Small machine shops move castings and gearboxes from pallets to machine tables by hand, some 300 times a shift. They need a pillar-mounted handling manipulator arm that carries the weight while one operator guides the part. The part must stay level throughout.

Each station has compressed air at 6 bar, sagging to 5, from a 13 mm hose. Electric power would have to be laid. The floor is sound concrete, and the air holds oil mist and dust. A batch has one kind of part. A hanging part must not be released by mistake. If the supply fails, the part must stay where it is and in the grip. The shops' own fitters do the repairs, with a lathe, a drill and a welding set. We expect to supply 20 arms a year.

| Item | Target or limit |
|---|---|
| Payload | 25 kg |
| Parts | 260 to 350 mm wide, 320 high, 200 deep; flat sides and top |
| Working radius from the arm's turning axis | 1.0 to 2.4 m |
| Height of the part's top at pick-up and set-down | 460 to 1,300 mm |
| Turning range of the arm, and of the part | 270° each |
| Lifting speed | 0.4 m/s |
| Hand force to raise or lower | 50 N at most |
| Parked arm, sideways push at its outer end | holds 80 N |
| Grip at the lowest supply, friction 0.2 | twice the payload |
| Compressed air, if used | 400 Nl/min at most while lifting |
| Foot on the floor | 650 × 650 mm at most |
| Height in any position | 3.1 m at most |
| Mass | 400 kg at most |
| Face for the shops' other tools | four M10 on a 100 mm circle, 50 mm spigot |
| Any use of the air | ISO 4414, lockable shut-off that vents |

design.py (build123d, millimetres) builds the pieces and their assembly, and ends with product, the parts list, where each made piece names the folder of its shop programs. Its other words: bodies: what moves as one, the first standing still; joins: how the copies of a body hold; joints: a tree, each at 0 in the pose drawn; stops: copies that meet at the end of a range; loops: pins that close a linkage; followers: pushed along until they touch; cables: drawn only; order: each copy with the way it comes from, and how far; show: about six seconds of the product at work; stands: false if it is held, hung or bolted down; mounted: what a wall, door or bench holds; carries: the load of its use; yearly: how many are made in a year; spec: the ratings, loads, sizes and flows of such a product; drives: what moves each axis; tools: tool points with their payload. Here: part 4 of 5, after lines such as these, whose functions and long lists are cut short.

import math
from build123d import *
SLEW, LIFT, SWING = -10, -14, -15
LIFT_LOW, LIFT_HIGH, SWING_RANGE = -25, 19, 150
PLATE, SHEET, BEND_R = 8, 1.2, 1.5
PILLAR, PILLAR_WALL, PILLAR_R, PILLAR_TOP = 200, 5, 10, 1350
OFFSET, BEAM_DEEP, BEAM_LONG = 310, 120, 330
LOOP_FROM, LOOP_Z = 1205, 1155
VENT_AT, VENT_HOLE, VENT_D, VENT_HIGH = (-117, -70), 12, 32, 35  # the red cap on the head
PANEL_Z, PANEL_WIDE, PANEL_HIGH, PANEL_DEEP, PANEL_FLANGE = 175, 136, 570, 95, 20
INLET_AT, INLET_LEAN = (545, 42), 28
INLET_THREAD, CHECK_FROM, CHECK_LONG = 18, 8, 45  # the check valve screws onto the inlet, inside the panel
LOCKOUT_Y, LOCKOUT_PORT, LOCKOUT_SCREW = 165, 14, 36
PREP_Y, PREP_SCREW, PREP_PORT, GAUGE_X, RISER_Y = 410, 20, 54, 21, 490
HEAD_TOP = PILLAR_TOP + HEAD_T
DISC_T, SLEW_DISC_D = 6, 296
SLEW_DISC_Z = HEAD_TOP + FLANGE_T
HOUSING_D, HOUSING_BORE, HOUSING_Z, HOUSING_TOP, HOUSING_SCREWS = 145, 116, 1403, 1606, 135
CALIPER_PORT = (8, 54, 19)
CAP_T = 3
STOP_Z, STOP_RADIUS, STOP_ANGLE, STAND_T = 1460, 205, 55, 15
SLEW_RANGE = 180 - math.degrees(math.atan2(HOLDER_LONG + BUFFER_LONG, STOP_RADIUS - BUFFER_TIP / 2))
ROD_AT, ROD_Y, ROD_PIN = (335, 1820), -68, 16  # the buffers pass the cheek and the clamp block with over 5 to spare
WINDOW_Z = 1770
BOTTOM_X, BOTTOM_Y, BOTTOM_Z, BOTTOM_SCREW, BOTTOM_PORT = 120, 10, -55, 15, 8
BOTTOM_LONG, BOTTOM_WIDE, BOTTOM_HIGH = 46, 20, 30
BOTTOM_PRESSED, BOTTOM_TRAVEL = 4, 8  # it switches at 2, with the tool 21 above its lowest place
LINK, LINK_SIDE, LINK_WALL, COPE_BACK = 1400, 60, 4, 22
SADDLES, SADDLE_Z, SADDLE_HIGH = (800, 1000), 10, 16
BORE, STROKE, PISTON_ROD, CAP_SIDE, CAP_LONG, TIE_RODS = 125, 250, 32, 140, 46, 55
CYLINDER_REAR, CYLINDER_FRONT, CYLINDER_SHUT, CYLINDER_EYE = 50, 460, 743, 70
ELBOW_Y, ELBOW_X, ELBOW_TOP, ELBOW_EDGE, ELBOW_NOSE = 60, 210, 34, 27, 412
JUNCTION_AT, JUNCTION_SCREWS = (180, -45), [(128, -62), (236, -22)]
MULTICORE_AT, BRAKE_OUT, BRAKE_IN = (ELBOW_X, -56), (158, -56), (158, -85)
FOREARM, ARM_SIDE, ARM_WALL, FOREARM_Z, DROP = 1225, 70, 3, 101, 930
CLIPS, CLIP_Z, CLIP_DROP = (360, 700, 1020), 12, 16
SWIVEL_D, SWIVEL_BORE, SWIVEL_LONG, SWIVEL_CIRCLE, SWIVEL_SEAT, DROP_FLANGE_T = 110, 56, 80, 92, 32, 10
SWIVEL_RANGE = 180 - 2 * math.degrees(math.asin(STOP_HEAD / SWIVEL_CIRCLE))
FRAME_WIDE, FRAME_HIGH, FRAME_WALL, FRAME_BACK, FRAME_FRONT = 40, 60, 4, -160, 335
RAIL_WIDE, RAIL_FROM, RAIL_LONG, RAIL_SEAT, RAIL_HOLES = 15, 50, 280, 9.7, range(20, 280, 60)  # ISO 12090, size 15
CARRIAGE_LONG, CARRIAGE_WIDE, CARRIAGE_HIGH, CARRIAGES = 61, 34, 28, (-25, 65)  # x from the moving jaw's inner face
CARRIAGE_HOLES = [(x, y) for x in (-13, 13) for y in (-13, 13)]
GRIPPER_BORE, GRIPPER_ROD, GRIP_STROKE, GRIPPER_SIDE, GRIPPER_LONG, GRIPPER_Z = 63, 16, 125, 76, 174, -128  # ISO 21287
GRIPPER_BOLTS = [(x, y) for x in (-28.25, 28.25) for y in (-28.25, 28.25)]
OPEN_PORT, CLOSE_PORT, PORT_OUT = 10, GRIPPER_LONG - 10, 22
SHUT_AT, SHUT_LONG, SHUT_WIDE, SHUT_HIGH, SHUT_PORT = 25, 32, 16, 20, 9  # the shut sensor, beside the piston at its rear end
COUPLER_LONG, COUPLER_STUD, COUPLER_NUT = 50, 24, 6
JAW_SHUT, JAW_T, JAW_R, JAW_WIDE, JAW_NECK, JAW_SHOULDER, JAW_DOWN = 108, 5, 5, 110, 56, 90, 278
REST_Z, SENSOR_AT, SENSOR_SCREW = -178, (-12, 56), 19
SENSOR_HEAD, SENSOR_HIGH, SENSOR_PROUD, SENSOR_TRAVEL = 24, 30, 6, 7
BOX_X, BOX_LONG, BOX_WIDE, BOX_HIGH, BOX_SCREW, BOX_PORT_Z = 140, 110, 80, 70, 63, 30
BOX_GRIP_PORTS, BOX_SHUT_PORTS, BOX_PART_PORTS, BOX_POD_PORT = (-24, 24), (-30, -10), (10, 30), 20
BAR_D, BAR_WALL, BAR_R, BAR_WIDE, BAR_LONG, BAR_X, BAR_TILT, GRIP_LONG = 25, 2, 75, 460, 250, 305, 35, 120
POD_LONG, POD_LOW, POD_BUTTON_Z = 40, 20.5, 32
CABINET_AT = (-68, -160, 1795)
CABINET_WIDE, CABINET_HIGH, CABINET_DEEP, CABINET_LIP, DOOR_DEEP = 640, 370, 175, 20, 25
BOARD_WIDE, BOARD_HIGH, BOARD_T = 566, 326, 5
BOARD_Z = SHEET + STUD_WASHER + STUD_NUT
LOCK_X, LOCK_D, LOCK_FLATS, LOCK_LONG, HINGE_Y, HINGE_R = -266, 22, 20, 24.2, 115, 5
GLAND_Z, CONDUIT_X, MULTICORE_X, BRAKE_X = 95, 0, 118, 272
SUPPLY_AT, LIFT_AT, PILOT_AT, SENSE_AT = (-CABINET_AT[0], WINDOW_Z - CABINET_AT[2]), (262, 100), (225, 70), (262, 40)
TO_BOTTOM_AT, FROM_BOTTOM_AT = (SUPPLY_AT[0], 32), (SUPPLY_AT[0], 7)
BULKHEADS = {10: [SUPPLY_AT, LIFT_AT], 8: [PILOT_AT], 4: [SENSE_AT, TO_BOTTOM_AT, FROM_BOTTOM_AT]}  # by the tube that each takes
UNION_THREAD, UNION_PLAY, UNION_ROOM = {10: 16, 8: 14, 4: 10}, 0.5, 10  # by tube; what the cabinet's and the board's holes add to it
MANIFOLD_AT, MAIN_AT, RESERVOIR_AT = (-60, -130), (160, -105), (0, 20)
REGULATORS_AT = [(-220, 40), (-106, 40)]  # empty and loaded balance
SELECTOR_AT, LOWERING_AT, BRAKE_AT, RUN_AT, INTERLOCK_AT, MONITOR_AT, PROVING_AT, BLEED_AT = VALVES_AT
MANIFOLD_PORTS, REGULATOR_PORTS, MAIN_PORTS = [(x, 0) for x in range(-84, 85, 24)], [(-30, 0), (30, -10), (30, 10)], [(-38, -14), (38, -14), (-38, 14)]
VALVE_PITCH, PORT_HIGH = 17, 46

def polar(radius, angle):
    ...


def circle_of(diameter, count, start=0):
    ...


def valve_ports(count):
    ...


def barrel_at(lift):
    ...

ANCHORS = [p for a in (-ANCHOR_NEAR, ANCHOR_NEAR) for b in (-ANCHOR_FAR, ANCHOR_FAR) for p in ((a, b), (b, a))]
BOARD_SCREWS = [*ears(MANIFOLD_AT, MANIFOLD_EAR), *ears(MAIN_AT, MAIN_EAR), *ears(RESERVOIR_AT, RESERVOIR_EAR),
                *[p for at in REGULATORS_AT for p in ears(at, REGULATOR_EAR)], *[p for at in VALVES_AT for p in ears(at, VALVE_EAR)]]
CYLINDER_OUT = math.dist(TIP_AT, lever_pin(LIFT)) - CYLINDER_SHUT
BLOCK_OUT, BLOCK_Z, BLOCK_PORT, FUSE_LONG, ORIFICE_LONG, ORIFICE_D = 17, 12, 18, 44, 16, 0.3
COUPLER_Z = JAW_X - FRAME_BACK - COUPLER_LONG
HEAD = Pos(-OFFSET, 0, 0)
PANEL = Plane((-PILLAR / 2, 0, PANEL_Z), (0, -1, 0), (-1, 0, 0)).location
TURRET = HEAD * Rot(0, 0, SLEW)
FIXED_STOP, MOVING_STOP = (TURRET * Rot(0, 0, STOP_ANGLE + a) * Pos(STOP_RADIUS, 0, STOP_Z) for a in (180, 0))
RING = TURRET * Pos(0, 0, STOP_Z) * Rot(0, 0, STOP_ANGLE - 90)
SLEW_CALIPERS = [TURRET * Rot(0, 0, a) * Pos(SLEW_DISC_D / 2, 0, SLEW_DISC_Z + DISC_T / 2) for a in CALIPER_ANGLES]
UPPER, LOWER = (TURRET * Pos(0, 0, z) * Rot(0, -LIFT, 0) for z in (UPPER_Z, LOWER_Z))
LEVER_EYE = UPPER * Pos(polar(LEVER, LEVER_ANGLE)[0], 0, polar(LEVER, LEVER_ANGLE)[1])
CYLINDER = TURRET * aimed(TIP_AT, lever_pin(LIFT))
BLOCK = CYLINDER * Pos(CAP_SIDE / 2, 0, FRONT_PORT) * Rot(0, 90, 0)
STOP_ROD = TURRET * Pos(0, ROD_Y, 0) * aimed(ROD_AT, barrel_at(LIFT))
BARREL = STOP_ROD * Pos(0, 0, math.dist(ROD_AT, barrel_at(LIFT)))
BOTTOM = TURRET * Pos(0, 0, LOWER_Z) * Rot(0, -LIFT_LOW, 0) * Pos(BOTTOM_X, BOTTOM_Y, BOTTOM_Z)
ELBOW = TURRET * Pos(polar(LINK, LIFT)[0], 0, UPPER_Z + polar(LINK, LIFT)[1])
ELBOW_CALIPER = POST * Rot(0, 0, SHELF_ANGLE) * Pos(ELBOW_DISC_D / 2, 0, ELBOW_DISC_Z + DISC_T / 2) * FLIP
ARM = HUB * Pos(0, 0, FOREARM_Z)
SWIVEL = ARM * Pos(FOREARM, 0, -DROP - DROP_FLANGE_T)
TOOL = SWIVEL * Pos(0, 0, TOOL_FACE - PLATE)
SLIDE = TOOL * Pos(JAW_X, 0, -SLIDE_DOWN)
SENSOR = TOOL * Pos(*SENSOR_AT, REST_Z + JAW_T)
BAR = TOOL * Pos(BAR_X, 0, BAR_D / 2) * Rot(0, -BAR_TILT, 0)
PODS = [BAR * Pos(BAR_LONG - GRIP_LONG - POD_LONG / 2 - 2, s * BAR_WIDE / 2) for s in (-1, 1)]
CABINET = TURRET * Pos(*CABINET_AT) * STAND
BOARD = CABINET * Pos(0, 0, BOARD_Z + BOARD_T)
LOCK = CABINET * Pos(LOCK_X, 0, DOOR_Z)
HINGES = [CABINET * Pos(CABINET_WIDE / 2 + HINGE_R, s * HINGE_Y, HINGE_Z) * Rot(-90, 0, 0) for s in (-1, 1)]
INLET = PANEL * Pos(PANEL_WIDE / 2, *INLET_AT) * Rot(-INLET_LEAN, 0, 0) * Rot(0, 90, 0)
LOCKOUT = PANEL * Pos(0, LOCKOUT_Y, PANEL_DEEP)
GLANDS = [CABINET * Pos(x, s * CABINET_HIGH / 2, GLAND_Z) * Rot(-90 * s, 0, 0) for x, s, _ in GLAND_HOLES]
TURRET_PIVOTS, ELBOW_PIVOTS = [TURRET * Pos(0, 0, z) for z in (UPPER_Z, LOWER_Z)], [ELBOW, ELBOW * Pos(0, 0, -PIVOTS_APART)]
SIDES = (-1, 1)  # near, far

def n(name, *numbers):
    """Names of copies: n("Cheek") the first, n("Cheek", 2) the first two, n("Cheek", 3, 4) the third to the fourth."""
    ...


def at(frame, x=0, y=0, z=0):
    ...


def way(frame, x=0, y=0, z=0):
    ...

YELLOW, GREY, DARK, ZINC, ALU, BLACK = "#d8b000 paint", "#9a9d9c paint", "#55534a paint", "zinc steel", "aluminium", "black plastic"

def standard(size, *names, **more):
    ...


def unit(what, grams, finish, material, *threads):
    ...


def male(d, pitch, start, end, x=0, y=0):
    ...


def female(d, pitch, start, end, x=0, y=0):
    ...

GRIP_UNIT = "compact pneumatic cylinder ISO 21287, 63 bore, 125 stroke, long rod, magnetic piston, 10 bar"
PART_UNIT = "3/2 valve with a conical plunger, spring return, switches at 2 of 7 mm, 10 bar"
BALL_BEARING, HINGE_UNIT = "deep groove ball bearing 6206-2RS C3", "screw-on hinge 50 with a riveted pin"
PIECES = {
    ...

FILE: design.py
    **{name: {**unit(f"snap-in hose bush 20 x 15 for a {wall} wall", 2, BLACK, "PA6"), "flexible": True} for name, wall in (("Hose bush", PILLAR_WALL), ("Frame bush", FRAME_WALL), ("Thin bush", CAP_T))},
    "Vent cap": unit(f"push-in breather cap for a {VENT_HOLE} hole in a {PILLAR_WALL} wall", 20, "#6e2230 rubber", "rubber EPDM"),
    "Tube grommet": unit("grommet 10 x 6 for an 8 wall", 1, "black rubber", "rubber EPDM"),
    "Rivet nut": unit("blind rivet nut M5, flush head", 2, ZINC, "steel", female(5, 0.8, -3, -12)), "Pivot shim": unit("shim DIN 988, 30 x 42, picked from 0.1 to 1 to fill the welded fork", 3, "steel", "steel"),
    "Junction block": unit("multi-tube junction block, 12 ways, 10 bar", 420, BLACK, "PA6-GF30"),
    "Inlet elbow": unit("bulkhead elbow M16 x 1.5 with a tail for 13 mm hose", 135, "brass", "brass", male(16, 1.5, 0, -INLET_THREAD)),
    "Inlet check valve": unit("check valve, M16 x 1.5 to 10 mm push-in, 10 bar", 80, "nickel", "brass", female(16, 1.5, 0, 12)),
    "Lockout valve": unit("lockable 3/2 shut-off and exhaust valve G1/2, 10 bar", 480, "#8d8a7c paint", "aluminium"),
    "Air preparation set": unit("filter-regulator with gauge and return flow, mist separator and automatic drains, set to 6 bar", 800, "#c8c8c4 paint", "aluminium"),
    "Manifold": unit("push-in air manifold, 8 ways, 10 bar", 320, ALU, "aluminium"),
    "Main regulator": unit("pilot-operated relieving precision regulator G1/2, 0.1 to 8 bar, 1500 l/min", 640, "#c8c8c4 paint", "aluminium"),
    "Balance regulator": unit("relieving precision regulator with gauge and return flow, 0.1 to 8 bar", 300, "#c8c8c4 paint", "aluminium"),
    "Reservoir": unit("air reservoir 0.3 l, 16 bar", 480, "stainless steel", "stainless steel 304"),
    **{name: unit(f"{what}, 10 bar", 170, "#3a5f9c paint", "aluminium") for name, what in (
        ("Selector valve", "3/2 selector valve, air-piloted both ways, with detent"),
        ("Lowering valve", "air-piloted 3/2 valve G1/4, spring return, with a throttle in its third port"),
        ("Brake valve", "air-piloted 3/2 valve with twin outlet, normally shut and vented"),
        ("Run valve", "air-piloted 3/2 valve with twin outlet, normally shut and vented"),
        ("Interlock valve", "adjustable pressure-sensing 3/2 valve with twin inlet, open under 3.5 bar"),
        ("Proving valve", "adjustable pressure-sensing 3/2 valve, open over 2.5 bar"),
        ("Bleed valve", "lockable 2/2 hand valve with triple inlet and silencer"),
        ("Monitor valve", "adjustable sequence valve, shuts and vents under 4.7 bar"))},
    **{name: unit(f"push-in bulkhead union for {size} mm tube, M{UNION_THREAD[size]} x {pitch}", grams, "nickel", "brass", male(UNION_THREAD[size], pitch, 0, -10))
       for name, size, pitch, grams in (("Bulkhead union", 10, 1.5, 35), ("Pilot union", 8, 1, 26), ("Signal union", 4, 1, 14))},
    **{name: unit(f"bulkhead locknut M{UNION_THREAD[size]} x {pitch}", grams, "nickel", "brass", female(UNION_THREAD[size], pitch, 0, high))
       for name, size, pitch, high, grams in (("Bulkhead nut", 10, 1.5, 5, 7), ("Pilot union nut", 8, 1, 4, 4), ("Signal union nut", 4, 1, 3, 2))},
    "Conduit gland": unit("conduit gland M32 x 1.5", 25, BLACK, "PA6", male(32, 1.5, 0, -10)), "Conduit gland nut": unit("gland locknut M32 x 1.5", 5, BLACK, "PA6", female(32, 1.5, 0, 6)),
    "Hose gland": unit("conduit gland M20 x 1.5", 10, BLACK, "PA6", male(20, 1.5, 0, -10)), "Hose gland nut": unit("gland locknut M20 x 1.5", 3, BLACK, "PA6", female(20, 1.5, 0, 6)),
    "Hinge pin half": unit(HINGE_UNIT, 35, GREY, "zinc"), "Hinge eye half": unit(HINGE_UNIT, 30, GREY, "zinc"),
    **standard("CLINCH M4", "Hinge nut"), **standard("ISO10642 M4x10", "Hinge screw", finish=GREY),
    "Lock housing": unit("quarter-turn cabinet lock with friction ring", 25, BLACK, "PA6-GF30", male(LOCK_D, 1.5, 0, -LOCK_LONG)),
    "Lock insert": unit("quarter-turn cabinet lock with friction ring", 30, "blackened steel", "zinc", female(5, 0.8, -LOCK_LONG - 3 - CAP_T, 7 - LOCK_LONG)),
    "Lock nut": unit("lock's nut M22 x 1.5", 9, ZINC, "steel", female(LOCK_D, 1.5, 0, 5)),
    "Grip cylinder": unit(GRIP_UNIT, 1300, ALU, "aluminium", *[female(8, 1.25, 0, 16, x, y) for x, y in GRIPPER_BOLTS],
                          *[{"male": False, "d": 9.7, "pitch": 0.907, "from": [-GRIPPER_SIDE / 2, 0, z], "to": [6 - GRIPPER_SIDE / 2, 0, z]} for z in (OPEN_PORT, CLOSE_PORT)],
                          {"male": False, "d": 4, "pitch": 0.7, "from": [GRIPPER_SIDE / 2, 0, SHUT_AT], "to": [GRIPPER_SIDE / 2 - 6, 0, SHUT_AT]}),
    "Grip rod": unit(GRIP_UNIT, 450, "chrome", "steel", male(12, 1.25, COUPLER_Z - COUPLER_NUT + 22, COUPLER_Z - COUPLER_NUT)),
    "Rod coupler": unit("floating rod coupler M12 x 1.25, 5 kN", 220, ZINC, "steel", female(12, 1.25, 0, 20), male(12, 1.25, COUPLER_LONG + COUPLER_STUD, COUPLER_LONG)),
    "Grip tee": unit("push-in run tee G1/8", 20, "nickel", "brass", male(9.7, 0.907, 0, -5.5)),
    "Grip check valve": unit("pilot-operated check valve G1/8 with manual bleed, 10 bar", 40, "nickel", "brass", male(9.7, 0.907, 0, -5.5)),
    "Shut sensor": unit("pneumatic proximity sensor for a magnetic piston, 3/2, set to the last 4 mm of the stroke, 8 bar", 20, BLACK, "PA6-GF30"),
    "Jaw rail": unit("profile rail ISO 12090, size 15, 280 long", 400, "steel", "steel"),
    "Jaw carriage": unit("ball carriage ISO 12090, size 15, 17 kN static", 180, "steel", "steel", *[female(4, 0.7, CARRIAGE_HIGH, CARRIAGE_HIGH - 5, x, y) for x, y in CARRIAGE_HOLES]),
    "Part valve": unit(PART_UNIT, 100, "#3a5f9c paint", "aluminium"), "Part plunger": unit(PART_UNIT, 25, "stainless steel", "stainless steel 303"),
    "Control box": unit("pneumatic control box: self-holding start and park buttons, two two-hand blocks, 5/3 closed-centre valve, two throttles, clamp valve set to 4.2 bar, "
                        "5/2 memory valve with dominant reset, 10 bar", 850, "#3b3d3f plastic", "PA6-GF30"),
    "Thumb pod": unit("pneumatic handle pod for a 25 bar: grip button, shrouded release button, latching stop button, 10 bar", 200, "#3b3d3f paint", "aluminium", female(6, 1, -POD_LOW, -BAR_D / 2 - 0.2)),
    "Handle grip": unit("rubber handle grip 25 x 120", 50, "black rubber", "rubber"),
}

BOARD_UNITS = ["Manifold-1", "Main regulator-1", "Reservoir-1", *n("Balance regulator", 2), *[f"{name} valve-1" for name in ("Selector", "Lowering", "Brake", "Run", "Interlock", "Monitor", "Proving", "Bleed")]]
UNIONS = [*n("Bulkhead union", 2), "Pilot union-1", *n("Signal union", 3)]
UNION_NUTS = [*n("Bulkhead nut", 2), "Pilot union nut-1", *n("Signal union nut", 3)]
BODIES = {
    "pillar": n("Base plate"),
    "turret": [*n("Slew housing"), *n("Lower slew cup"), *n("Slew cup"), *n("Slew seal"), *n("Slew cap"), *n("Slew cap screw", 4), "Thin bush-1", *n("Neck ring"), *n("Neck tube"), *n("Neck flange"), *n("Stop key"), *n("Stop ring"),
               *n("Stop strap"), *n("Ring screw", 2), "Stop holder-2", "Slew buffer-2", "Brake caliper-1", "Brake caliper-3", *n("Caliper screw", 2), *n("Caliper screw", 5, 6),
               *n("Turret floor"), *n("Floor screw", 8), *n("Cheek", 2), *n("Rod lug"), *n("Rear web"), *n("Front web"), *n("Top tie"),
               *n("Jack block", 4), *n("Jack screw", 4), *n("Jack nut", 4), *n("Pivot plate", 2), *n("Pivot plate bolt", 12), *n("Pivot plate washer", 12), *n("Pivot plate nut", 12),
               *n("Pivot shim", 4), *n("Inner ring", 4), *n("Bearing spacer", 2), *n("Turret spacer", 4),
               *n("Turret pin", 2), *n("Keeper", 2), *n("Keeper screw", 2), *n("Pin screw", 4), *n("Pin screw", 9, 10), *n("Tip pin"), *n("Tip spacer", 2), *n("Tip keeper", 2), *n("Tip keeper screw", 2),
               *n("Stop rod ball"), *n("Rod spacer", 2), *n("Rod pin"), *n("Rod pin washer"), *n("Rod pin screw"), *n("Carrier"), *n("Standoff", 4), *n("Standoff screw", 4), *n("Cabinet"), *n("Cabinet top"),
               *n("Cabinet bottom"), *n("Cabinet screw", 4), *n("Cabinet washer", 4), *n("Cabinet nut", 4), *n("Valve board"), *n("Board nut", 4), *BOARD_UNITS,
               *n("Valve screw", len(BOARD_SCREWS)), *UNIONS, *UNION_NUTS, *n("Conduit gland"), *n("Conduit gland nut"), *n("Hose gland", 2), *n("Hose gland nut", 2), *n("Hinge pin half", 2),
               *n("Hinge nut", 4), *n("Hinge screw", 4), *n("Bottom valve block"), *n("Bottom valve"), *n("Bottom valve screw", 2), *n("Valve block washer", 2), *n("Valve block screw", 2)],
    "bottom plunger": n("Bottom plunger"),
    "upper link": [*n("Upper link"), "Link boss-1", "Link boss-3", *n("Lever", 2), *n("Outer ring", 2), *n("Outer ring", 5, 6), *n("Link circlip", 2), *n("Link circlip", 5, 6),
                   *n("Piston rod ball"), *n("Lever pin"), *n("Lever spacer", 2), *n("Pin cap", 2),
                   *n("Pin screw", 11, 12), *n("Rivet nut", 2), *n("Hose saddle", 2), *n("Saddle screw", 2), *n("Upper link pad")],
    "lower link": [*n("Lower link"), "Link boss-2", "Link boss-4", *n("Outer ring", 3, 4), *n("Outer ring", 7, 8), *n("Link circlip", 3, 4), *n("Link circlip", 7, 8),
                   *n("Clamp block"), *n("Clamp dowel", 2), *n("Clamp plate"), *n("Clamp screw", 4), *n("Lower link pad")],
    "cylinder": [*n("Lift cylinder"), *n("Blocking valve"), *n("Overspeed valve"), *n("Sensing orifice"), *n("Silencer")],
    "piston": [*n("Piston rod"), *n("Piston rod nut"), *n("Piston rod eye")],
    "stop rod": [*n("Stop rod"), *n("Stop rod eye"), *n("Lift buffer"), *n("Top buffer"), *n("Stop rod nut", 3), *n("Stop rod cap")],
    "stop barrel": ["Stop barrel-1", "Pin cap-3", "Pin screw-13"],
    "elbow": [*n("Near elbow side"), *n("Far elbow side"), *n("Elbow deck"), *n("Elbow web"), *n("Caliper shelf"), *n("Elbow post"), *n("Post screw", 6), *n("Elbow stop pin"), *n("Elbow stop"), *n("Elbow cone", 2),
              *n("Elbow tab washer"), *n("Elbow locknut"), *n("Junction block"), *n("Junction screw", 2), "Brake caliper-2", *n("Caliper screw", 3, 4), *n("Inner ring", 5, 8), *n("Bearing spacer", 3, 4),
              *n("Elbow spacer", 4), *n("Pivot shim", 5, 8), *n("Tube grommet"), *n("Elbow pin", 2), *n("Keeper", 3, 4), *n("Keeper screw", 3, 4), *n("Pin screw", 5, 8)],
    "forearm": [*n("Elbow hub"), *n("Elbow cup", 2), *n("Hub circlip", 2), *n("Elbow seal"), *n("Elbow disc"), *n("Disc screw", 6), *n("Elbow dog"), *n("Stop screw"), *n("Rivet nut", 3, 5), *n("Hub cap"), *n("Hub cap screw", 3), *n("Thin bush", 2, 3), *n("Forearm"),
                *n("Fish plate", 2), *n("Drop arm"), *n("Knee gusset"), *n("Hose clip", 3), *n("Clip screw", 3), *n("Forearm pad"), *n("Drop flange"), *n("Swivel housing"), *n("Swivel screw", 4), *n("Outer ring", 9, 10)],
    "tool": [*n("Spindle"), *n("Inner ring", 9, 10), *n("Swivel spacer"), *n("Swivel tab washer"), *n("Swivel locknut"), "Stop screw-2", *n("Tool plate"), *n("Tool screw", 4), *n("Tool frame"), *n("Frame cap"), *n("Frame bush"),
             *n("Fixed jaw"), *n("Jaw rib"), *n("Part rest"), *n("Handlebar"), *n("Hand guard", 2), *n("Handle grip", 2), *n("Thumb pod", 2), *n("Pod screw", 2), *n("Control box"), *n("Box screw", 2), *n("Grip cylinder"),
             *n("Grip cylinder screw", 4), "Jaw pad-1", *n("Grip tee"), *n("Grip check valve"), *n("Part valve"), *n("Part valve screw", 2), *n("Shut sensor"), *n("Shut sensor screw"),
             *n("Rail bar"), *n("Jaw rail"), *n("Rail screw", len(RAIL_HOLES))],
    "plunger": n("Part plunger"),
    "jaw": [*n("Moving jaw"), *n("Slide plate"), *n("Slide rib", 2), *n("Jaw carriage", 2), *n("Carriage screw", 8), "Jaw pad-2", *n("Grip rod"), *n("Grip rod nut"), *n("Rod coupler"), *n("Coupler nut")],
    "door": [*n("Door"), *n("Hinge eye half", 2), *n("Hinge nut", 5, 8), *n("Hinge screw", 5, 8), *n("Lock housing"), *n("Lock nut")],
    "door lock": [*n("Lock insert"), *n("Lock cam"), *n("Cam screw")],
}


def joined(how, to, *copies):
    return [[copy, to, how] for copy in copies]


# Structural welds are MAG fillets; the sheet metal is TIG welded.
JOINS = [
    *joined("weld", "Base plate-1", "Pillar-1", *n("Foot gusset", 4)),
    *joined("weld", "Pillar-1", *n("Foot gusset", 4), "Pillar cap-1", "Head beam-1", *n("Head gusset", 2), "Side eye-1"),
    *joined("weld", "Head beam-1", "Beam cap-1", "Head plate-1", *n("Head gusset", 2), *n("Head rib", 4)),
    *joined("weld", "Head plate-1", *n("Head rib", 6), "Stop stand-1"), *joined("weld", "Beam cap-1", *n("Head rib", 5, 6)),
    *joined("weld", "Pillar cap-1", "Upright lug-1"), *joined("weld", "Stop stand-1", "Stop holder-1"), *joined("weld", "Stop ring-1", "Stop holder-2"),
    *joined("weld", "Service panel-1", "Panel lid-1"),
    *joined("weld", "Slew housing-1", "Neck ring-1", "Neck flange-1"), *joined("weld", "Neck tube-1", "Neck ring-1", "Neck flange-1"),
    *joined("weld", "Turret floor-1", *n("Cheek", 2)), *joined("weld", "Cheek-1", "Rod lug-1"),
    *[j for k, side in enumerate(n("Cheek", 2)) for j in joined("weld", side, "Rear web-1", "Front web-1", "Top tie-1", *n("Jack block", 2 * k + 1, 2 * k + 2))],
    *joined("weld", "Upper link-1", "Link boss-1", "Link boss-3", *n("Lever", 2)), *joined("weld", "Link boss-1", *n("Lever", 2)), *joined("weld", "Lower link-1", "Link boss-2", "Link boss-4"),
    *joined("weld", "Near elbow side-1", "Elbow deck-1", "Elbow web-1", "Caliper shelf-1"), *joined("weld", "Far elbow side-1", "Elbow deck-1", "Elbow web-1"),
    *joined("weld", "Forearm-1", "Elbow hub-1", *n("Fish plate", 2), "Drop arm-1", "Knee gusset-1"), *joined("weld", "Drop arm-1", "Knee gusset-1", "Drop flange-1"),
    *joined("weld", "Elbow hub-1", *n("Fish plate", 2)),
    *joined("weld", "Tool frame-1", "Rail bar-1", "Tool plate-1", "Frame cap-1", "Fixed jaw-1", "Handlebar-1"), *joined("weld", "Handlebar-1", *n("Hand guard", 2)), *joined("weld", "Fixed jaw-1", "Jaw rib-1", "Part rest-1"),
    *joined("weld", "Slide plate-1", "Moving jaw-1", *n("Slide rib", 2)), *joined("weld", "Moving jaw-1", *n("Slide rib", 2)),
    *joined("weld", "Carrier-1", *n("Standoff", 4)), *joined("weld", "Cabinet-1", "Cabinet top-1", "Cabinet bottom-1"),
    *joined("press", "Cabinet-1", *n("Hinge nut", 4)), *joined("press", "Door-1", *n("Hinge nut", 5, 8)),
    *joined("press", "Slew housing-1", "Lower slew cup-1", "Slew cup-1", "Slew seal-1"), *joined("press", "Elbow hub-1", *n("Elbow cup", 2), "Elbow seal-1"),
    *[j for k in range(4) for j in joined("press", f"Link boss-{k + 1}", *n("Outer ring", 2 * k + 1, 2 * k + 2))], *joined("press", "Swivel housing-1", *n("Outer ring", 9, 10)),
    *[[copy, wall, "snap"] for copy, wall in zip(n("Hose bush", 4) + n("Thin bush", 3), ("Pillar-1", "Head beam-1", "Head beam-1", "Pillar-1", "Slew cap-1", "Hub cap-1", "Forearm-1"))],
    *joined("snap", "Tool frame-1", "Frame bush-1"),
    *joined("crimp", "Upper link-1", *n("Rivet nut", 2)), *joined("crimp", "Forearm-1", *n("Rivet nut", 3, 5)),  # their set bulge is left out
    *joined("press", "Clamp block-1", *n("Clamp dowel", 2)), *joined("weld", "Neck tube-1", "Stop key-1"), *joined("weld", "Elbow disc-1", "Elbow dog-1"),
    *joined("press", "Handlebar-1", *n("Handle grip", 2)), *joined("clamp", "Neck tube-1", "Stop ring-1", "Stop strap-1"),
    *joined("glue", "Forearm-1", "Forearm pad-1"), *joined("glue", "Lower link-1", "Lower link pad-1"), *joined("glue", "Upper link-1", "Upper link pad-1"),
    *joined("glue", "Fixed jaw-1", "Jaw pad-1"), *joined("glue", "Moving jaw-1", "Jaw pad-2"),
    *joined("press", "Elbow deck-1", "Elbow stop pin-1"), *joined("press", "Elbow stop pin-1", "Elbow stop-1"),
]

PIVOT, PLUMB = way(TURRET, y=-1), [0, 0, 1]


def hinge(name, on, moves, frame, axis, **more):
    return {"name": name, "type": "hinge", "on": on, "moves": moves, "at": at(frame), "axis": axis, **more}


JOINTS = [
    hinge("slew", "pillar", "turret", HEAD * Pos(0, 0, STOP_Z), PLUMB, range=[-SLEW_RANGE, SLEW_RANGE]),
    hinge("lift", "turret", "upper link", UPPER, PIVOT, range=[LIFT_LOW - LIFT, LIFT_HIGH - LIFT]),
    hinge("lower link pivot", "turret", "lower link", LOWER, PIVOT),
    hinge("elbow pivot", "upper link", "elbow", ELBOW, PIVOT),
    hinge("cylinder pivot", "turret", "cylinder", CYLINDER, PIVOT),
    {"name": "stroke", "type": "slide", "on": "cylinder", "moves": "piston", "at": at(CYLINDER, z=CYLINDER_FRONT), "axis": way(CYLINDER, z=1), "range": [-CYLINDER_OUT, STROKE - CYLINDER_OUT]},
    hinge("stop rod pivot", "turret", "stop rod", STOP_ROD, PIVOT),
    {"name": "stop barrel slide", "type": "slide", "on": "stop rod", "moves": "stop barrel", "at": at(BARREL), "axis": way(STOP_ROD, z=1),
     "range": [math.dist(ROD_AT, barrel_at(end)) - math.dist(ROD_AT, barrel_at(LIFT)) for end in (LIFT_LOW, LIFT_HIGH)]},
    hinge("swing", "elbow", "forearm", ARM, PLUMB, range=[-SWING_RANGE - SWING, SWING_RANGE - SWING]),
    hinge("swivel", "forearm", "tool", SWIVEL, PLUMB, range=[-SWIVEL_RANGE, SWIVEL_RANGE]),
    {"name": "grip", "type": "slide", "on": "tool", "moves": "jaw", "at": at(SLIDE, z=PLATE + CARRIAGE_HIGH - RAIL_WIDE / 2), "axis": way(TOOL, x=1), "range": [-GRIP_STROKE / 2, GRIP_STROKE / 2]},
    # Each plunger is held out by the return spring inside its bought valve
    {"name": "bottom plunger", "type": "slide", "on": "turret", "moves": "bottom plunger", "at": at(BOTTOM), "axis": way(BOTTOM, z=1), "range": [-BOTTOM_TRAVEL, 0], "holds_by": "load"},
    {"name": "part plunger", "type": "slide", "on": "tool", "moves": "plunger", "at": at(SENSOR), "axis": PLUMB, "range": [0, SENSOR_TRAVEL], "holds_by": "load"},
    hinge("door lock", "door", "door lock", LOCK, PIVOT, range=[0, 90], holds_by=["Lock housing-1", "Lock insert-1"]),
    hinge("door", "turret", "door", HINGES[0], PLUMB, range=[0, 180], after={"door lock": 90}),
]


def put(copies, frame=Location(), travel=60, **direction):
    """One step: the copies come in along that direction of the frame."""
    return {"put": [copies] if isinstance(copies, str) else copies, "from": way(frame, **direction), "travel": travel}


def led(copies, frame, *moves):
    """One step along several straight moves in the frame, given from the place outward."""
    return {"put": [copies] if isinstance(copies, str) else copies, "path": [[round(v * Vector(m).length, 3) for v in way(frame, *m)] for m in moves]}


def group(name, first, *steps):
    return {"group": name, "steps": [{"put": [first] if isinstance(first, str) else first}, *steps]}


def bearing(k):
    return [f"Inner ring-{k}", f"Outer ring-{k}"]


def bearings_in_boss(k):
    return [put(f"Link circlip-{2 * k - 1}", TURRET, y=-1), put(bearing(2 * k - 1), TURRET, y=-1), put(f"Bearing spacer-{k}", TURRET, 120, y=1), put(f"Link circlip-{2 * k}", TURRET, y=1),
            put(bearing(2 * k), TURRET, y=1)]


def each_side(name, frame=TURRET, travel=60, first=1, count=1):
    return [put(n(name, first + k * count, first + (k + 1) * count - 1), frame, travel, y=s) for k, s in enumerate(SIDES)]


# Each weldment is welded, machined and coated before anything is fitted to it. Screws and plain nuts go in with medium threadlocker.
# Two are machined part way: the forearm's hub is bored and tapped before the drop arm is welded on, in a jig that takes the finished bore,
# and the tool frame's rail seat is milled before the fixed jaw, with its rib and the part rest, is welded to the frame's far end.
# The anchor studs are bonded into the slab, which isn't drawn, and go in here through the base plate
ORDER = [
    # pillar
    {"put": ["Base plate-1"]}, put("Pillar-1", z=1), *[put(f"Foot gusset-{k + 1}", Rot(0, 0, 45 + 90 * k), x=1, z=1) for k in range(4)], put("Pillar cap-1", z=1), put("Head beam-1", x=-1),
    put("Beam cap-1", x=-1), put("Head plate-1", z=1), put(n("Head gusset", 2), x=-1, z=-1), put(n("Head rib", 2), y=-1, z=-1), put(n("Head rib", 3, 4), y=1, z=-1), put(n("Head rib", 5, 6), x=-1, z=-1),
    put("Upright lug-1", z=1), put("Side eye-1", x=1), put("Stop stand-1", z=1), put("Stop holder-1", z=1),
    put(n("Anchor stud", 8), z=1),
    *[led(f"Anchor {part}-{k + 1}", Location(), (0, 0, 40), (x, y, 0)) for part in ("washer", "nut") for k, (x, y) in enumerate(ANCHORS)],
    put("Hose bush-1", x=-1), put("Hose bush-4", travel=200, x=-1), put("Hose bush-2", z=-1), put("Hose bush-3", z=1), put("Vent cap-1", z=1),
    put("Air preparation set-1", x=-1), put(n("Filter screw", 2), x=-1),
    group("service panel", "Service panel-1", put("Panel lid-1", z=1), put("Inlet elbow-1", y=-1), put("Bulkhead nut-3", INLET, 30, z=-1), put("Inlet check valve-1", INLET, 30, z=-1),
          put("Lockout valve-1", x=-1), put(n("Lockout screw", 2), x=-1), put(n("Lockout nut", 2), travel=120, x=1)),
    put("@service panel", travel=130, x=-1), put(n("Panel screw", 6), travel=130, x=-1),
    # slewing joint and turret
    put("Slew post-1", travel=120, z=1), put("Slew disc-1", travel=240, z=1), put(n("Flange bolt", 8), z=1),
    group("neck", "Slew housing-1", put("Neck flange-1", z=1), put("Neck tube-1", travel=220, z=-1), put("Neck ring-1", z=-1), put("Stop key-1", RING, y=1),
          put(["Lower slew cone-1", "Lower slew cup-1"], z=-1), put("Slew seal-1", z=-1)),
    put("@neck", travel=240, z=1), put(["Slew cone-1", "Slew cup-1"], z=1), put("Slew tab washer-1", z=1), put("Slew locknut-1", z=1),
    *[put(f"Brake caliper-{k}", frame, 200, y=1) for k, frame in zip((1, 3), SLEW_CALIPERS)],
    *[led(n("Caliper screw", first, first + 1), frame, (0, 0, 25), (0, 250, 0)) for first, frame in zip((1, 5), SLEW_CALIPERS)],
    group("turret", "Turret floor-1", put("Rear web-1", z=1), put("Front web-1", z=1), put("Cheek-1", TURRET, y=-1), put("Rod lug-1", TURRET, y=1), put("Top tie-1", TURRET, y=1), put("Cheek-2", TURRET, y=1),
          *each_side("Jack block", count=2)),
    put("@turret", z=1), put(n("Floor screw", 8), travel=650, z=1),
    *[led(copies, TURRET, (0, 0, 250), (-300, 0, 0)) for copies in ("Slew cap-1", n("Slew cap screw", 4), "Thin bush-1")],
    group("stop ring", "Stop ring-1", put("Stop holder-2", MOVING_STOP, x=1)), put("@stop ring", RING, 200, y=1), led("Stop strap-1", RING, (0, -20, 0), (0, 0, 60), (0, -250, 0)), put(n("Ring screw", 2), RING, 350, y=-1),
    put("Slew buffer-1", FIXED_STOP, y=-1), put("Slew buffer-2", MOVING_STOP, y=-1),
    # links
    group("upper link", "Upper link-1", put("Link boss-1", UPPER, x=-1), put("Link boss-3", UPPER, x=1), *each_side("Lever"), *bearings_in_boss(1), *bearings_in_boss(3),
          put(n("Rivet nut", 2), UPPER, y=-1), put(n("Hose saddle", 2), UPPER, y=-1), put(n("Saddle screw", 2), UPPER, y=-1), put("Upper link pad-1", UPPER, y=1)),
    group("lower link", "Lower link-1", put("Link boss-2", LOWER, x=-1), put("Link boss-4", LOWER, x=1), *bearings_in_boss(2), *bearings_in_boss(4), put("Lower link pad-1", LOWER, z=-1)),
    put("@upper link", UPPER, 700, x=1), put("@lower link", LOWER, 1500, x=1),
    *[put([f"{name}-{k}", f"{name}-{k + 2}"], TURRET, y=s) for name in ("Turret spacer", "Pivot shim") for k, s in zip((1, 2), SIDES)], *each_side("Pivot plate"), put(n("Turret pin", 2), TURRET, 250, y=1),
    *each_side("Pivot plate washer", count=6), *each_side("Pivot plate bolt", count=6),
    *[led(n("Pivot plate nut", first, first + 5)[k::2], TURRET, (0, -11 * s, 0), (200 * e, 0, 0)) for first, s in zip((1, 7), SIDES) for k, e in enumerate(SIDES)],
    *each_side("Keeper"), *each_side("Pin screw", count=2), *each_side("Keeper screw"),
    *[group(f"jack {k}", f"Jack screw-{k}", put(f"Jack nut-{k}", TURRET, 90, x=(-1) ** (k + 1))) for k in range(1, 5)], *[put(f"@jack {k}", TURRET, 110, x=(-1) ** k) for k in range(1, 5)],
    group("carrier", "Carrier-1", put(n("Standoff", 4), TURRET, y=1), put(n("Cabinet screw", 4), TURRET, y=1)), put("@carrier", TURRET, y=-1),
    led(["Standoff screw-1", "Standoff screw-3"], TURRET, (0, 85, 0), (0, 0, 160), (-400, 0, 0)), led(["Standoff screw-2", "Standoff screw-4"], TURRET, (0, 85, 0), (-400, 0, 0)),
    # elbow
    group("elbow", "Near elbow side-1", put("Elbow deck-1", TURRET, y=1), put("Elbow web-1", TURRET, 160, y=1), put("Far elbow side-1", TURRET, y=1), put("Caliper shelf-1", TURRET, y=-1),
          put("Elbow post-1", travel=240, z=-1), put(n("Post screw", 6), travel=130, z=-1), put("Elbow stop pin-1", z=1), put("Elbow stop-1", z=1), put("Tube grommet-1", TURRET, y=-1),
          put("Junction block-1", TURRET, y=1), put(n("Junction screw", 2), TURRET, y=1)),
    put("@elbow", TURRET, 160, x=1), put(n("Elbow spacer", 2), travel=100, z=1), put(n("Elbow spacer", 3, 4), travel=100, z=-1),
    put(n("Pivot shim", 5, 6), travel=100, z=1), put(n("Pivot shim", 7, 8), travel=100, z=-1), put(n("Elbow pin", 2), TURRET, 160, y=-1),
    *each_side("Keeper", first=3), *each_side("Pin screw", first=5, count=2), *each_side("Keeper screw", first=3),
    # bottom valve, height stop and cylinder
    group("bottom valve", "Bottom valve block-1", put(["Bottom valve-1", "Bottom plunger-1"], TURRET, y=-1), put(n("Bottom valve screw", 2), TURRET, y=-1)),
    led("@bottom valve", LOWER, (450, 0, 0), (0, 250, 0)), put(n("Valve block washer", 2), TURRET, y=1), put(n("Valve block screw", 2), TURRET, y=1),
    group("height stop", "Stop rod-1", put("Lift buffer-1", STOP_ROD, 100, z=-1), put("Stop rod nut-2", STOP_ROD, z=-1), put("Stop rod nut-1", STOP_ROD, z=-1), put(["Stop rod eye-1", "Stop rod ball-1"], STOP_ROD, z=-1),
          put("Stop barrel-1", STOP_ROD, 320, z=1), put("Top buffer-1", STOP_ROD, 130, z=1), put("Stop rod nut-3", STOP_ROD, 100, z=1), put("Stop rod cap-1", STOP_ROD, z=1),
          put("Clamp block-1", TURRET, 110, y=1), put(n("Clamp dowel", 2), LOWER, z=1), put("Pin cap-3", TURRET, y=1), put("Pin screw-13", TURRET, y=1)),
    led("@height stop", LOWER, (0, 0, 11), (220, 0, 0), (0, -300, 0)), led("Clamp plate-1", LOWER, (0, 0, -3), (220, 0, 0), (0, -200, 0)), led(n("Clamp screw", 4), LOWER, (0, 0, -100), (400, 0, 0), (0, -250, 0)),
    put(n("Rod spacer", 2), TURRET, 60, x=1), led("Rod pin-1", LOWER, (0, 65, 0), (300, 0, 0), (0, -250, 0)), put("Rod pin washer-1", TURRET, y=-1), put("Rod pin screw-1", TURRET, y=-1),
    group("cylinder", ["Lift cylinder-1", "Piston rod-1"], put("Piston rod nut-1", CYLINDER, z=1), put(["Piston rod eye-1", "Piston rod ball-1"], CYLINDER, z=1), put("Blocking valve-1", CYLINDER, x=1),
          put("Sensing orifice-1", BLOCK, x=1), put("Overspeed valve-1", BLOCK, x=1), put("Silencer-1", CYLINDER, x=1)),
    put("@cylinder", CYLINDER, 1100, z=-1), put(n("Tip spacer", 2), travel=100, z=-1), put("Tip pin-1", TURRET, 220, y=-1), *each_side("Tip keeper"), *each_side("Pin screw", first=9), *each_side("Tip keeper screw"),
    put(n("Lever spacer", 2), CYLINDER, 100, z=1), put("Lever pin-1", TURRET, 150, y=1), *each_side("Pin cap", travel=30), *each_side("Pin screw", travel=30, first=11),
    # forearm, swivel and tool
    group("elbow disc", "Elbow disc-1", put("Elbow dog-1", z=-1)),
    group("forearm", "Forearm-1", put("Elbow hub-1", ARM, x=-1), *each_side("Fish plate", ARM), put("Drop arm-1", ARM, x=1, z=-1), put("Knee gusset-1", ARM, x=-1, z=-1), put("Drop flange-1", z=-1),
          put("Hub circlip-1", z=-1), put("Hub circlip-2", z=1), put(["Elbow cone-1", "Elbow cup-1"], z=-1), put("Elbow seal-1", z=-1), put("@elbow disc", z=-1), put(n("Disc screw", 6), z=-1),
          put(n("Rivet nut", 3, 5), ARM, y=-1), put(n("Hose clip", 3), ARM, y=-1), put(n("Clip screw", 3), ARM, y=-1), put("Forearm pad-1", ARM, z=-1), put("Thin bush-3", z=1)),
    put("@forearm", travel=130, z=1), put(["Elbow cone-2", "Elbow cup-2"], z=1), put("Elbow tab washer-1", z=1), put("Elbow locknut-1", z=1), put("Hub cap-1", z=1), put(n("Hub cap screw", 3), z=1),
    put("Thin bush-2", z=1), put("Brake caliper-2", ELBOW_CALIPER, x=1), put(n("Caliper screw", 3, 4), z=-1),
    group("spindle", "Spindle-1", put("Stop screw-2", z=1)),
    group("swivel", "Swivel housing-1", put("Stop screw-1", z=-1), put(bearing(9), z=-1), put("Swivel spacer-1", travel=90, z=1), put(bearing(10), z=1), put("@spindle", travel=110, z=-1),
          put("Swivel tab washer-1", z=1), put("Swivel locknut-1", z=1)),
    put("@swivel", z=-1), *[led(f"Swivel screw-{k + 1}", SWIVEL, (0, 0, 40), (x, y, 0)) for k, (x, y) in enumerate(circle_of(SWIVEL_CIRCLE, 4))],
    group("tool", "Tool frame-1", put("Rail bar-1", z=-1), put("Tool plate-1", z=1), put("Frame cap-1", TOOL, x=1), put("Handlebar-1", z=1), *each_side("Hand guard", BAR),
          put("Fixed jaw-1", TOOL, x=-1), put("Jaw rib-1", TOOL, x=-1), put("Part rest-1", TOOL, 200, x=1),
          put("Jaw pad-1", TOOL, 200, x=1), put("Frame bush-1", z=1), put("Jaw rail-1", z=-1), put(n("Rail screw", len(RAIL_HOLES)), z=-1), put("Control box-1", z=1), put(n("Box screw", 2), z=1),
          put(n("Thumb pod", 2), BAR, 180, x=1), put(n("Pod screw", 2), BAR, z=-1), put(n("Handle grip", 2), BAR, 140, x=1)),
    put("@tool", z=-1), put(n("Tool screw", 4), travel=320, z=-1), put(["Part valve-1", "Part plunger-1"], z=1), put(n("Part valve screw", 2), z=1),

    group("grip cylinder", ["Grip cylinder-1", "Grip rod-1"], put("Grip rod nut-1", TOOL, x=1), put("Rod coupler-1", TOOL, x=1), put(["Grip tee-1", "Grip check valve-1"], TOOL, y=-1),
          put("Shut sensor-1", TOOL, y=1), put("Shut sensor screw-1", TOOL, y=1)),
    put("@grip cylinder", TOOL, 120, y=-1), put(n("Grip cylinder screw", 4), TOOL, x=-1),
    group("jaw", "Slide plate-1", put("Moving jaw-1", z=-1), put(n("Slide rib", 2), TOOL, x=1, z=-1), put(n("Jaw carriage", 2), z=1), put(n("Carriage screw", 8), travel=220, z=-1), put("Jaw pad-2", TOOL, x=-1)),
    put("@jaw", TOOL, 240, x=1), put("Coupler nut-1", TOOL, 90, x=1),
    # cabinet: it hangs on the carrier's four screws and has nuts of its own there; the valve board sits on those nuts
    group("valve board", "Valve board-1", put(BOARD_UNITS, BOARD, z=1), put(n("Valve screw", len(BOARD_SCREWS)), BOARD, 80, z=1)),
    group("cabinet", "Cabinet-1", put("Cabinet top-1", z=1), put("Cabinet bottom-1", z=-1), led(n("Hinge nut", 4), CABINET, (-40, 0, 0), (0, 0, 60)), put(UNIONS, CABINET, z=-1), put(UNION_NUTS, CABINET, 200, z=1),
          put(["Conduit gland-1", "Hose gland-1"], z=1), put("Hose gland-2", z=-1)),
    put("@cabinet", CABINET, z=1), *[put(copies, CABINET, 200, z=1) for copies in (n("Cabinet washer", 4), n("Cabinet nut", 4), "@valve board", n("Board nut", 4))],
    led(["Conduit gland nut-1", "Hose gland nut-1"], CABINET, (0, -30, 0), (0, 0, 130)), led("Hose gland nut-2", CABINET, (0, 30, 0), (0, 0, 130)),
    group("door", "Door-1", led(n("Hinge nut", 5, 8), CABINET, (-20, 0, 0), (0, 0, -60)), put(["Lock housing-1", "Lock insert-1"], CABINET, z=1), put("Lock nut-1", CABINET, z=-1), put("Lock cam-1", CABINET, z=-1),
          put("Cam screw-1", CABINET, z=-1)),
    led("@door", CABINET, (16, 0, 0), (0, 0, 60)), *[put([f"Hinge pin half-{k}", f"Hinge eye half-{k}"], CABINET, 30, x=1) for k in (1, 2)], put(n("Hinge screw", 8), CABINET, 30, x=1),
]


def run(body, frame, radius, *corners):
    """Points of a tube on one body: straight between the corners, and bent to that radius at each."""
    p = [Vector(c) for c in corners]
    ways = [(b - a).normalized() for a, b in zip(p, p[1:])]
    points = [(p[0], ways[0])]
    for corner, a, b in zip(p[1:], ways, ways[1:]):
        half = math.radians(a.get_angle(b)) / 2
        points += [(corner - a * radius * math.tan(half), a), (corner + (b - a).normalized() * radius * (1 / math.cos(half) - 1), a + b), (corner + b * radius * math.tan(half), b)]
    points.append((p[-1], ways[-1]))
    return [[body, at(frame, *q), way(frame, *w)] for k, (q, w) in enumerate(points) if k == 0 or (q - points[k - 1][0]).length > 0.5]


def via(body, frame, *points):
    """Points of a hose on one body, each a place and a direction."""
    return [[body, at(frame, *q), way(frame, *w)] for q, w in points]


def tube(d, finish, *runs):
    return {"d": d, "finish": finish, "through": [point for r in runs for point in r]}


def ports(unit_at, places):
    return [(unit_at[0] + x, unit_at[1] + y, BOARD_Z + BOARD_T + PORT_HIGH) for x, y in places]


def piped(d, a, b, z):
    """A tube in the cabinet from one fitting to another, arching to z."""
    return tube(d, BLUE, run("turret", CABINET, 3.3 * d, a, (*a[:2], z), (*b[:2], z), b))


def to_gland(d, a, x, side, dx=0, dz=0):
    """A tube in the cabinet from a fitting to a gland in the top or the bottom."""
    z, wall = GLAND_Z + dz, side * (CABINET_HIGH / 2 - 10)
    return tube(d, BLUE, run("turret", CABINET, 3.3 * d, a, (*a[:2], z), (x + dx, wall - side * 30, z), (x + dx, wall, z)))


BLUE, PALE, HOSE = "#2d7fd0 plastic", "#e6e2cf plastic", "#151515 rubber"
WORLD = Location()
FEED, RESERVOIR = ports(MANIFOLD_AT, MANIFOLD_PORTS), ports(RESERVOIR_AT, [(0, -72), (0, 72)])
(EMPTY_IN, EMPTY_OUT, EMPTY_RETURN), (LOADED_IN, LOADED_OUT, _) = (ports(unit_at, REGULATOR_PORTS) for unit_at in REGULATORS_AT)
MAIN_IN, MAIN_OUT, MAIN_PILOT = ports(MAIN_AT, MAIN_PORTS)
SELECTOR_EMPTY, SELECTOR_LOADED, SELECTOR_OUT, SELECTOR_SET, SELECTOR_RESET = ports(SELECTOR_AT, valve_ports(5))
LOWERING_BLEED, LOWERING_IN, LOWERING_PILOT, LOWERING_OUT = ports(LOWERING_AT, valve_ports(4))
BRAKE_ELBOW, BRAKE_FEED, BRAKE_PILOT, BRAKE_SLEW = ports(BRAKE_AT, valve_ports(4))
RUN_IN, RUN_PILOT, RUN_BLOCKING, RUN_BRAKES = ports(RUN_AT, valve_ports(4))
INTERLOCK_IN, INTERLOCK_OUT, INTERLOCK_THROUGH, INTERLOCK_SENSE = ports(INTERLOCK_AT, valve_ports(4))
MONITOR_IN, MONITOR_OUT = ports(MONITOR_AT, valve_ports(2))
PROVING_OUT, PROVING_SENSE, PROVING_IN = ports(PROVING_AT, valve_ports(3))
BLEED_IN, BLEED_INTERLOCK, BLEED_PROVING = ports(BLEED_AT, valve_ports(3))
SUPPLY_UNION, LIFT_UNION, PILOT_UNION, SENSE_UNION, TO_BOTTOM_UNION, FROM_BOTTOM_UNION = [(*place, 10) for places in BULKHEADS.values() for place in places]
FITTING_Y, BOX_PORT_Y = -GRIPPER_SIDE / 2 - 13, BOX_WIDE / 2 + 10
CLIP_Y, SADDLE_Y = -ARM_SIDE / 2 - 8.5, -LINK_SIDE / 2 - SADDLE_HIGH
JUNCTION_X, JUNCTION_Y = JUNCTION_AT[0] - 79, ELBOW_Y + PLATE + 26

# One supply and no electrics: works air at 6 bar, 120 Nl/min on average and 350 at full lifting speed, by the floor hose to the check valve, the lockout valve, the filters and up the slew post to the manifold.
#   The lockout valve lies behind the check valve, so it exhausts the filters, the manifold and all that they feed. Only the two cylinders stay shut in, each with a bleed of its own.
# Signal air: the monitor valve passes it straight from the manifold to the tool, while the supply is over 4.7 bar.
# Run signal: signal air through both stop buttons and the self-holding start and park buttons, to the two-hand blocks and back to the run valve, which feeds the pilots of the blocking and brake valves.
#   Stop, park, lockout or a failing supply vents it until start is pressed: springs shut the blocking valve both ways and close all three calipers, and no button moves the jaw.
# Lift: main regulator, lowering valve, overspeed valve (shuts at 0.6 m/s loaded, up or down), blocking valve, cylinder.
#   The regulator's pilot comes through the reservoir from the selector, which passes the empty (3.33 bar) or the loaded balance (4.43 bar); that is set for the one part that the line handles.
# Grip: the gripper is fed straight from the manifold, so a parked part has make-up air. Both grip buttons, held, close the jaw at 100 mm/s through the box's throttles and the check valve,
#   which sits in the cylinder's port and keeps the jaw closed without air; no tube leaves its cylinder side.
# Load memory: it is set when the clamp valve, in the box, finds 4.2 bar across the piston and the part valve feels a part. It then holds the grip on and the selector on the loaded balance,
#   whatever the plunger does, until the interlocked release resets it. The shut sensor keeps it reset while the jaw is closed on nothing. Memory and selector both keep their state without air.
# Release: both release buttons, held, pass the run signal through the proving valve and the bottom valve to the lowering valve, which cuts the cylinder off from the regulator
#   and bleeds it through its throttle to the empty balance. A hanging part keeps its own pressure, and only sinks at 80 mm/s; 21 above the low stop the bottom valve vents the release,
#   and the loaded balance is back before the buffer takes any weight. The interlock valve passes the release on to the jaw only when the cylinder is down to 3.5 bar, which it is once the part stands.
# Sensing: one tube from the cylinder's side of the blocking valve, behind an orifice in the port, to the bleed, interlock and proving valves. If it fails, 4 Nl/min escape,
#   a stopped arm creeps down at 5 mm/s, and the proving valve, which needs 2.5 bar, bars the release. For service, the bleed valve lets the arm down onto its low stop in the same way, from the cabinet.
# The multicore's seven tubes (gripper air, 6 mm; signal air, run, loaded, empty, release out and release back, 3 mm) are drawn as one hose, as are each pod's, and the brake tube is left out of its conduit
CABLES = [
    tube(20, "#b5ad62 rubber", run("pillar", WORLD, 120, (-900, -90, 10), at(INLET, 0, -800, 22)[:2] + [10], at(INLET, 0, -40, 22))),
    tube(14, "#3a3632 rubber", run("pillar", WORLD, 60, at(LOCKOUT, 0, -45, 34), (-229, 0, 240), (-290, 0, 90), (-520, -40, 7), (-900, -40, 7))),
    *[tube(6, "#3a3632 rubber", run("pillar", WORLD, 40, at(PANEL, -s * GAUGE_X, PREP_Y - 130, 34), (-134, s * GAUGE_X, z), (-330, s * GAUGE_X, z), (-560, 40 * s + 70, 3), (-900, 40 * s + 70, 3)))
      for s, z in ((-1, 110), (1, 160))],
    tube(10, BLUE, run("pillar", PANEL, 33, (PANEL_WIDE / 2 - CHECK_FROM - CHECK_LONG, *INLET_AT), (0, *INLET_AT), (-58, INLET_AT[0], 84), (-58, 240, 84), (-LOCKOUT_PORT, 200, 76), (-LOCKOUT_PORT, LOCKOUT_Y + 9, 76))),
    tube(10, BLUE, run("pillar", PANEL, 33, (LOCKOUT_PORT, LOCKOUT_Y + 9, 76), (LOCKOUT_PORT, 195, 76), (PREP_PORT, 245, 70), (PREP_PORT, 300, 34), (PREP_PORT, PREP_Y - 20, 34))),
    tube(10, "#5a6470 plastic", run("pillar", WORLD, 33, at(PANEL, -PREP_PORT, PREP_Y + 20, 34), at(PANEL, -PREP_PORT, RISER_Y, 34), at(PANEL, -PREP_PORT, RISER_Y, -50), (-50, 0, LOOP_FROM),
                                    (105 - OFFSET, 0, LOOP_FROM), (55 - OFFSET, 0, LOOP_Z), (-OFFSET, 0, LOOP_Z), (-OFFSET, 0, HEAD_TOP)),
         run("turret", TURRET, 50, (0, 0, HOUSING_TOP), (0, 0, 1640), (0, -45, 1690), (0, -45, WINDOW_Z), (0, CABINET_AT[1] + 16, WINDOW_Z))),
    piped(10, SUPPLY_UNION, FEED[6], 95), piped(8, FEED[0], EMPTY_IN, 110), piped(8, FEED[1], LOADED_IN, 110), piped(6, FEED[3], MONITOR_IN, 110),
    piped(8, FEED[4], RUN_IN, 130), piped(6, FEED[5], BRAKE_FEED, 130), piped(10, FEED[7], MAIN_IN, 100),
    piped(10, MAIN_OUT, LOWERING_IN, 100), piped(10, LOWERING_OUT, LIFT_UNION, 115), piped(6, LOWERING_BLEED, EMPTY_RETURN, 120),
    piped(6, EMPTY_OUT, SELECTOR_EMPTY, 80), piped(6, LOADED_OUT, SELECTOR_LOADED, 80), piped(6, SELECTOR_OUT, RESERVOIR[0], 125), piped(6, RESERVOIR[1], MAIN_PILOT, 80),
    piped(8, RUN_BLOCKING, PILOT_UNION, 100), piped(4, RUN_BRAKES, BRAKE_PILOT, 85),
    piped(4, SENSE_UNION, BLEED_IN, 150), piped(4, BLEED_INTERLOCK, INTERLOCK_SENSE, 140), piped(4, BLEED_PROVING, PROVING_SENSE, 120),
    piped(4, PROVING_OUT, TO_BOTTOM_UNION, 130), piped(4, FROM_BOTTOM_UNION, INTERLOCK_IN, 80), piped(4, INTERLOCK_THROUGH, LOWERING_PILOT, 160),
    to_gland(6, FEED[2], MULTICORE_X, 1), to_gland(3, MONITOR_OUT, MULTICORE_X, 1, 0, -5), to_gland(3, RUN_PILOT, MULTICORE_X, 1, 0, 5),
    to_gland(3, SELECTOR_SET, MULTICORE_X, 1, -3.5, -3.5), to_gland(3, SELECTOR_RESET, MULTICORE_X, 1, -5), to_gland(3, PROVING_IN, MULTICORE_X, 1, 3.5, -3.5),
    to_gland(3, INTERLOCK_OUT, MULTICORE_X, 1, -3.5, 3.5), to_gland(6, BRAKE_ELBOW, CONDUIT_X, 1, 0, 7), to_gland(6, BRAKE_SLEW, BRAKE_X, -1),
    *[tube(4, BLUE, run("turret", TURRET, 13, *[at(TURRET.inverse() * BOTTOM, s * BOTTOM_PORT, y, -BOTTOM_HIGH / 2 - z) for y, z in ((0, 8), (0, 24), (-80, 24))], (x, -70, z), (x, -113, z),
                        *[at(TURRET.inverse() * CABINET, *union, -out) for out in (31, 16)]))
      for s, (x, z), union in zip(SIDES, ((2, 1788), (16, 1785)), (FROM_BOTTOM_AT, TO_BOTTOM_AT))],
    tube(14, HOSE, via("turret", GLANDS[2], ((0, 0, -8), (0, 0, 1)), ((0, 0, 22), (0, 0, 1))),
         via("turret", TURRET, ((178, -200, 1525), (-0.45, 0.8, -0.4)), ((128, -128, 1502), (-0.85, 0.2, -0.45)), ((80, -131, 1460), (-0.7, -0.25, -0.67))), via("turret", SLEW_CALIPERS[0], (CALIPER_PORT, (0, -1, 0)))),
    tube(6, HOSE, via("turret", SLEW_CALIPERS[0], ((CALIPER_PORT[0], -CALIPER_PORT[1], CALIPER_PORT[2]), (0, -1, 0))),
         via("turret", TURRET, *[((*polar(163, a), SLEW_DISC_Z + DISC_T / 2 + CALIPER_PORT[2]), (*polar(1, a - 90), 0)) for a in (212, 183, 155)]), via("turret", SLEW_CALIPERS[1], (CALIPER_PORT, (0, -1, 0)))),
    tube(10, PALE, run("turret", TURRET, 33, at(TURRET.inverse() * CABINET, *LIFT_AT, -16), (LIFT_AT[0] + CABINET_AT[0], -108, 1895), (290, -116, 1880), (450, -118, 1770)),
         via("cylinder", CYLINDER, ((122, -72, 262), (-0.3, 1, 0)), ((92, -18, 305), (-0.3, 0.5, 1))), via("cylinder", BLOCK, ((BLOCK_OUT + FUSE_LONG, 0, BLOCK_Z), (-1, 0, 0)))),
    tube(8, "#3a3028 plastic", run("turret", TURRET, 28, at(TURRET.inverse() * CABINET, *PILOT_AT, -16), (PILOT_AT[0] + CABINET_AT[0], -112, 1865), (250, -118, 1810), (400, -114, 1780), (520, -114, 1722)),
         via("cylinder", CYLINDER, ((106, -66, 185), (-0.2, 1, 0)), ((92, 0, 240), (-0.3, 0.5, 1))), via("cylinder", BLOCK, ((BLOCK_OUT + 14, BLOCK_PORT, BLOCK_Z), (-1, 0, 0)))),
    tube(4, "#3a3028 plastic", run("turret", TURRET, 20, at(TURRET.inverse() * CABINET, *SENSE_AT, -16), (SENSE_AT[0] + CABINET_AT[0], -122, 1835), (290, -126, 1850), (400, -124, 1825)),
         via("cylinder", CYLINDER, ((130, -76, 315), (-0.3, 1, 0)), ((90, -32, 345), (-0.3, 0.5, 1))), via("cylinder", BLOCK, ((BLOCK_OUT + ORIFICE_LONG, -BLOCK_PORT, BLOCK_Z), (-1, 0, 0)))),
    tube(22, HOSE, via("turret", GLANDS[0], ((0, 0, -8), (0, 0, 1)), ((0, 0, 25), (0, 0, 1))), via("turret", TURRET, ((-50, -245, 2095), (0.65, 0.15, 0.75)), ((150, -175, 2180), (1, 0.35, 0))),
         via("upper link", UPPER, ((440, -90, 62), (1, 0.25, -0.33)), ((SADDLES[0] - 30, SADDLE_Y, SADDLE_Z - 17), (1, 0, 0)), ((SADDLES[1] + 20, SADDLE_Y, SADDLE_Z - 17), (1, 0, 0)),
             ((1245, SADDLE_Y + 6, 39), (1, 0.35, 0.27))),
         via("elbow", ELBOW, ((-55, 54, 62), (1, 0.75, -0.25)), ((15, JUNCTION_Y + 2, 0), (0.7, 0, -0.7)), ((JUNCTION_X, JUNCTION_Y, JUNCTION_AT[1] + 11), (1, 0, 0)))),
    tube(14, HOSE, via("turret", GLANDS[1], ((0, 0, -8), (0, 0, 1)), ((0, 0, 25), (0, 0, 1))), via("turret", TURRET, ((62, -240, 2090), (0.55, 0.25, 0.8)), ((255, -108, 2156), (1, 0.5, -0.05))),
         via("upper link", UPPER, ((590, -60, 58), (1, 0.12, -0.25)), ((SADDLES[0] - 15, SADDLE_Y, SADDLE_Z + 15), (1, 0, 0)), ((SADDLES[1] + 15, SADDLE_Y, SADDLE_Z + 15), (1, 0, 0)),
             ((1170, -18, 41), (1, 0.45, 0.05))),
         via("elbow", ELBOW, ((-95, 75, 55), (1, 0.6, -0.4)), ((-10, JUNCTION_Y + 15, -25), (0.7, 0, -0.7)), ((JUNCTION_X, JUNCTION_Y, JUNCTION_AT[1] - 17), (1, 0, 0)))),
    tube(6, PALE, run("elbow", ELBOW, 20, (BRAKE_OUT[0], ELBOW_Y + PLATE, BRAKE_OUT[1]), (BRAKE_OUT[0], 35, BRAKE_OUT[1]), (BRAKE_IN[0], -30, BRAKE_IN[1]), (BRAKE_IN[0], -100, BRAKE_IN[1]),
                      (160, -150, -15), *[at(ELBOW.inverse() * ELBOW_CALIPER * Pos(0, y), *CALIPER_PORT) for y in (34, 0)])),
    tube(14, HOSE, run("elbow", ELBOW, 45, (ELBOW_X, ELBOW_Y + PLATE, MULTICORE_AT[1]), (ELBOW_X, 0, MULTICORE_AT[1]), (ELBOW_X, 0, 10)),
         via("forearm", ARM, ((0, 0, 46), (0, 0, 1)), ((98, -22, 130), (1, -0.25, 0)), ((202, -50, 58), (0.45, -0.1, -1)), ((285, CLIP_Y - 3, CLIP_Z), (1, 0.05, 0))),
         run("forearm", ARM, 50, (CLIPS[0] - 10, CLIP_Y, CLIP_Z), (CLIPS[2] + 50, CLIP_Y, CLIP_Z), (FOREARM - 110, CLIP_Y, 110), (FOREARM, 0, 110), (FOREARM, 0, -300)),
         run("tool", TOOL, 45, (0, 0, 30), (0, 0, -45), (BOX_X, 0, -45), (BOX_X, 0, 0))),
    *[tube(6, BLUE, run("tool", TOOL, 20, (BOX_X + dx, -BOX_PORT_Y, BOX_PORT_Z), (BOX_X + dx, y, BOX_PORT_Z), (FRAME_BACK + x, y, GRIPPER_Z), (FRAME_BACK + x, -GRIPPER_SIDE / 2 - PORT_OUT, GRIPPER_Z)))
      for dx, x, y in ((BOX_GRIP_PORTS[0], OPEN_PORT, -84), (BOX_GRIP_PORTS[1], CLOSE_PORT, -84))],
    tube(4, BLUE, run("tool", TOOL, 13, (FRAME_BACK + OPEN_PORT + 16, FITTING_Y, GRIPPER_Z), (FRAME_BACK + CLOSE_PORT - 16, FITTING_Y, GRIPPER_Z))),
    *[tube(4, BLUE, run("tool", TOOL, 13, *[(FRAME_BACK + SHUT_AT + SHUT_PORT * s, (GRIPPER_SIDE + SHUT_HIGH) / 2, z) for z in (GRIPPER_Z + SHUT_WIDE / 2 + 8, -80)],
                        (BOX_X + x, 70, BOX_PORT_Z), (BOX_X + x, BOX_PORT_Y, BOX_PORT_Z))) for s, x in zip(SIDES, BOX_SHUT_PORTS)],
    *[tube(4, BLUE, run("tool", TOOL, 13, *[(SENSOR_AT[0] + 8 * s, SENSOR_AT[1], z) for z in (REST_Z + JAW_T + SENSOR_HIGH + 8, -80)], (BOX_X + x, 70, BOX_PORT_Z), (BOX_X + x, BOX_PORT_Y, BOX_PORT_Z)))
      for s, x in zip(SIDES, BOX_PART_PORTS)],
    *[tube(10, HOSE, run("tool", TOOL, 33, *[at(TOOL.inverse() * pod, -POD_LONG / 2 - x, 0, POD_BUTTON_Z) for x in (10, 70)], (BAR_X - 55, s * BOX_POD_PORT, BOX_PORT_Z),
                         (BOX_X + BOX_LONG / 2 + 10, s * BOX_POD_PORT, BOX_PORT_Z))) for s, pod in zip(SIDES, PODS)],
]

product = {
    "name": "Pillar-mounted pneumatic handling manipulator, 25 kg",
    "yearly": 20,
    "pieces": PIECES, "bodies": BODIES, "joins": JOINS, "joints": JOINTS,
    "loops": [{"between": ["lower link", "elbow"], "at": at(ELBOW_PIVOTS[1]), "axis": PIVOT},
              {"between": ["piston", "upper link"], "at": at(LEVER_EYE), "axis": PIVOT},
              {"between": ["stop barrel", "lower link"], "at": at(BARREL), "axis": PIVOT}],
    "followers": [{"joint": "bottom plunger", "between": ["Bottom plunger-1", "Lower link-1"], "toward": 1}],
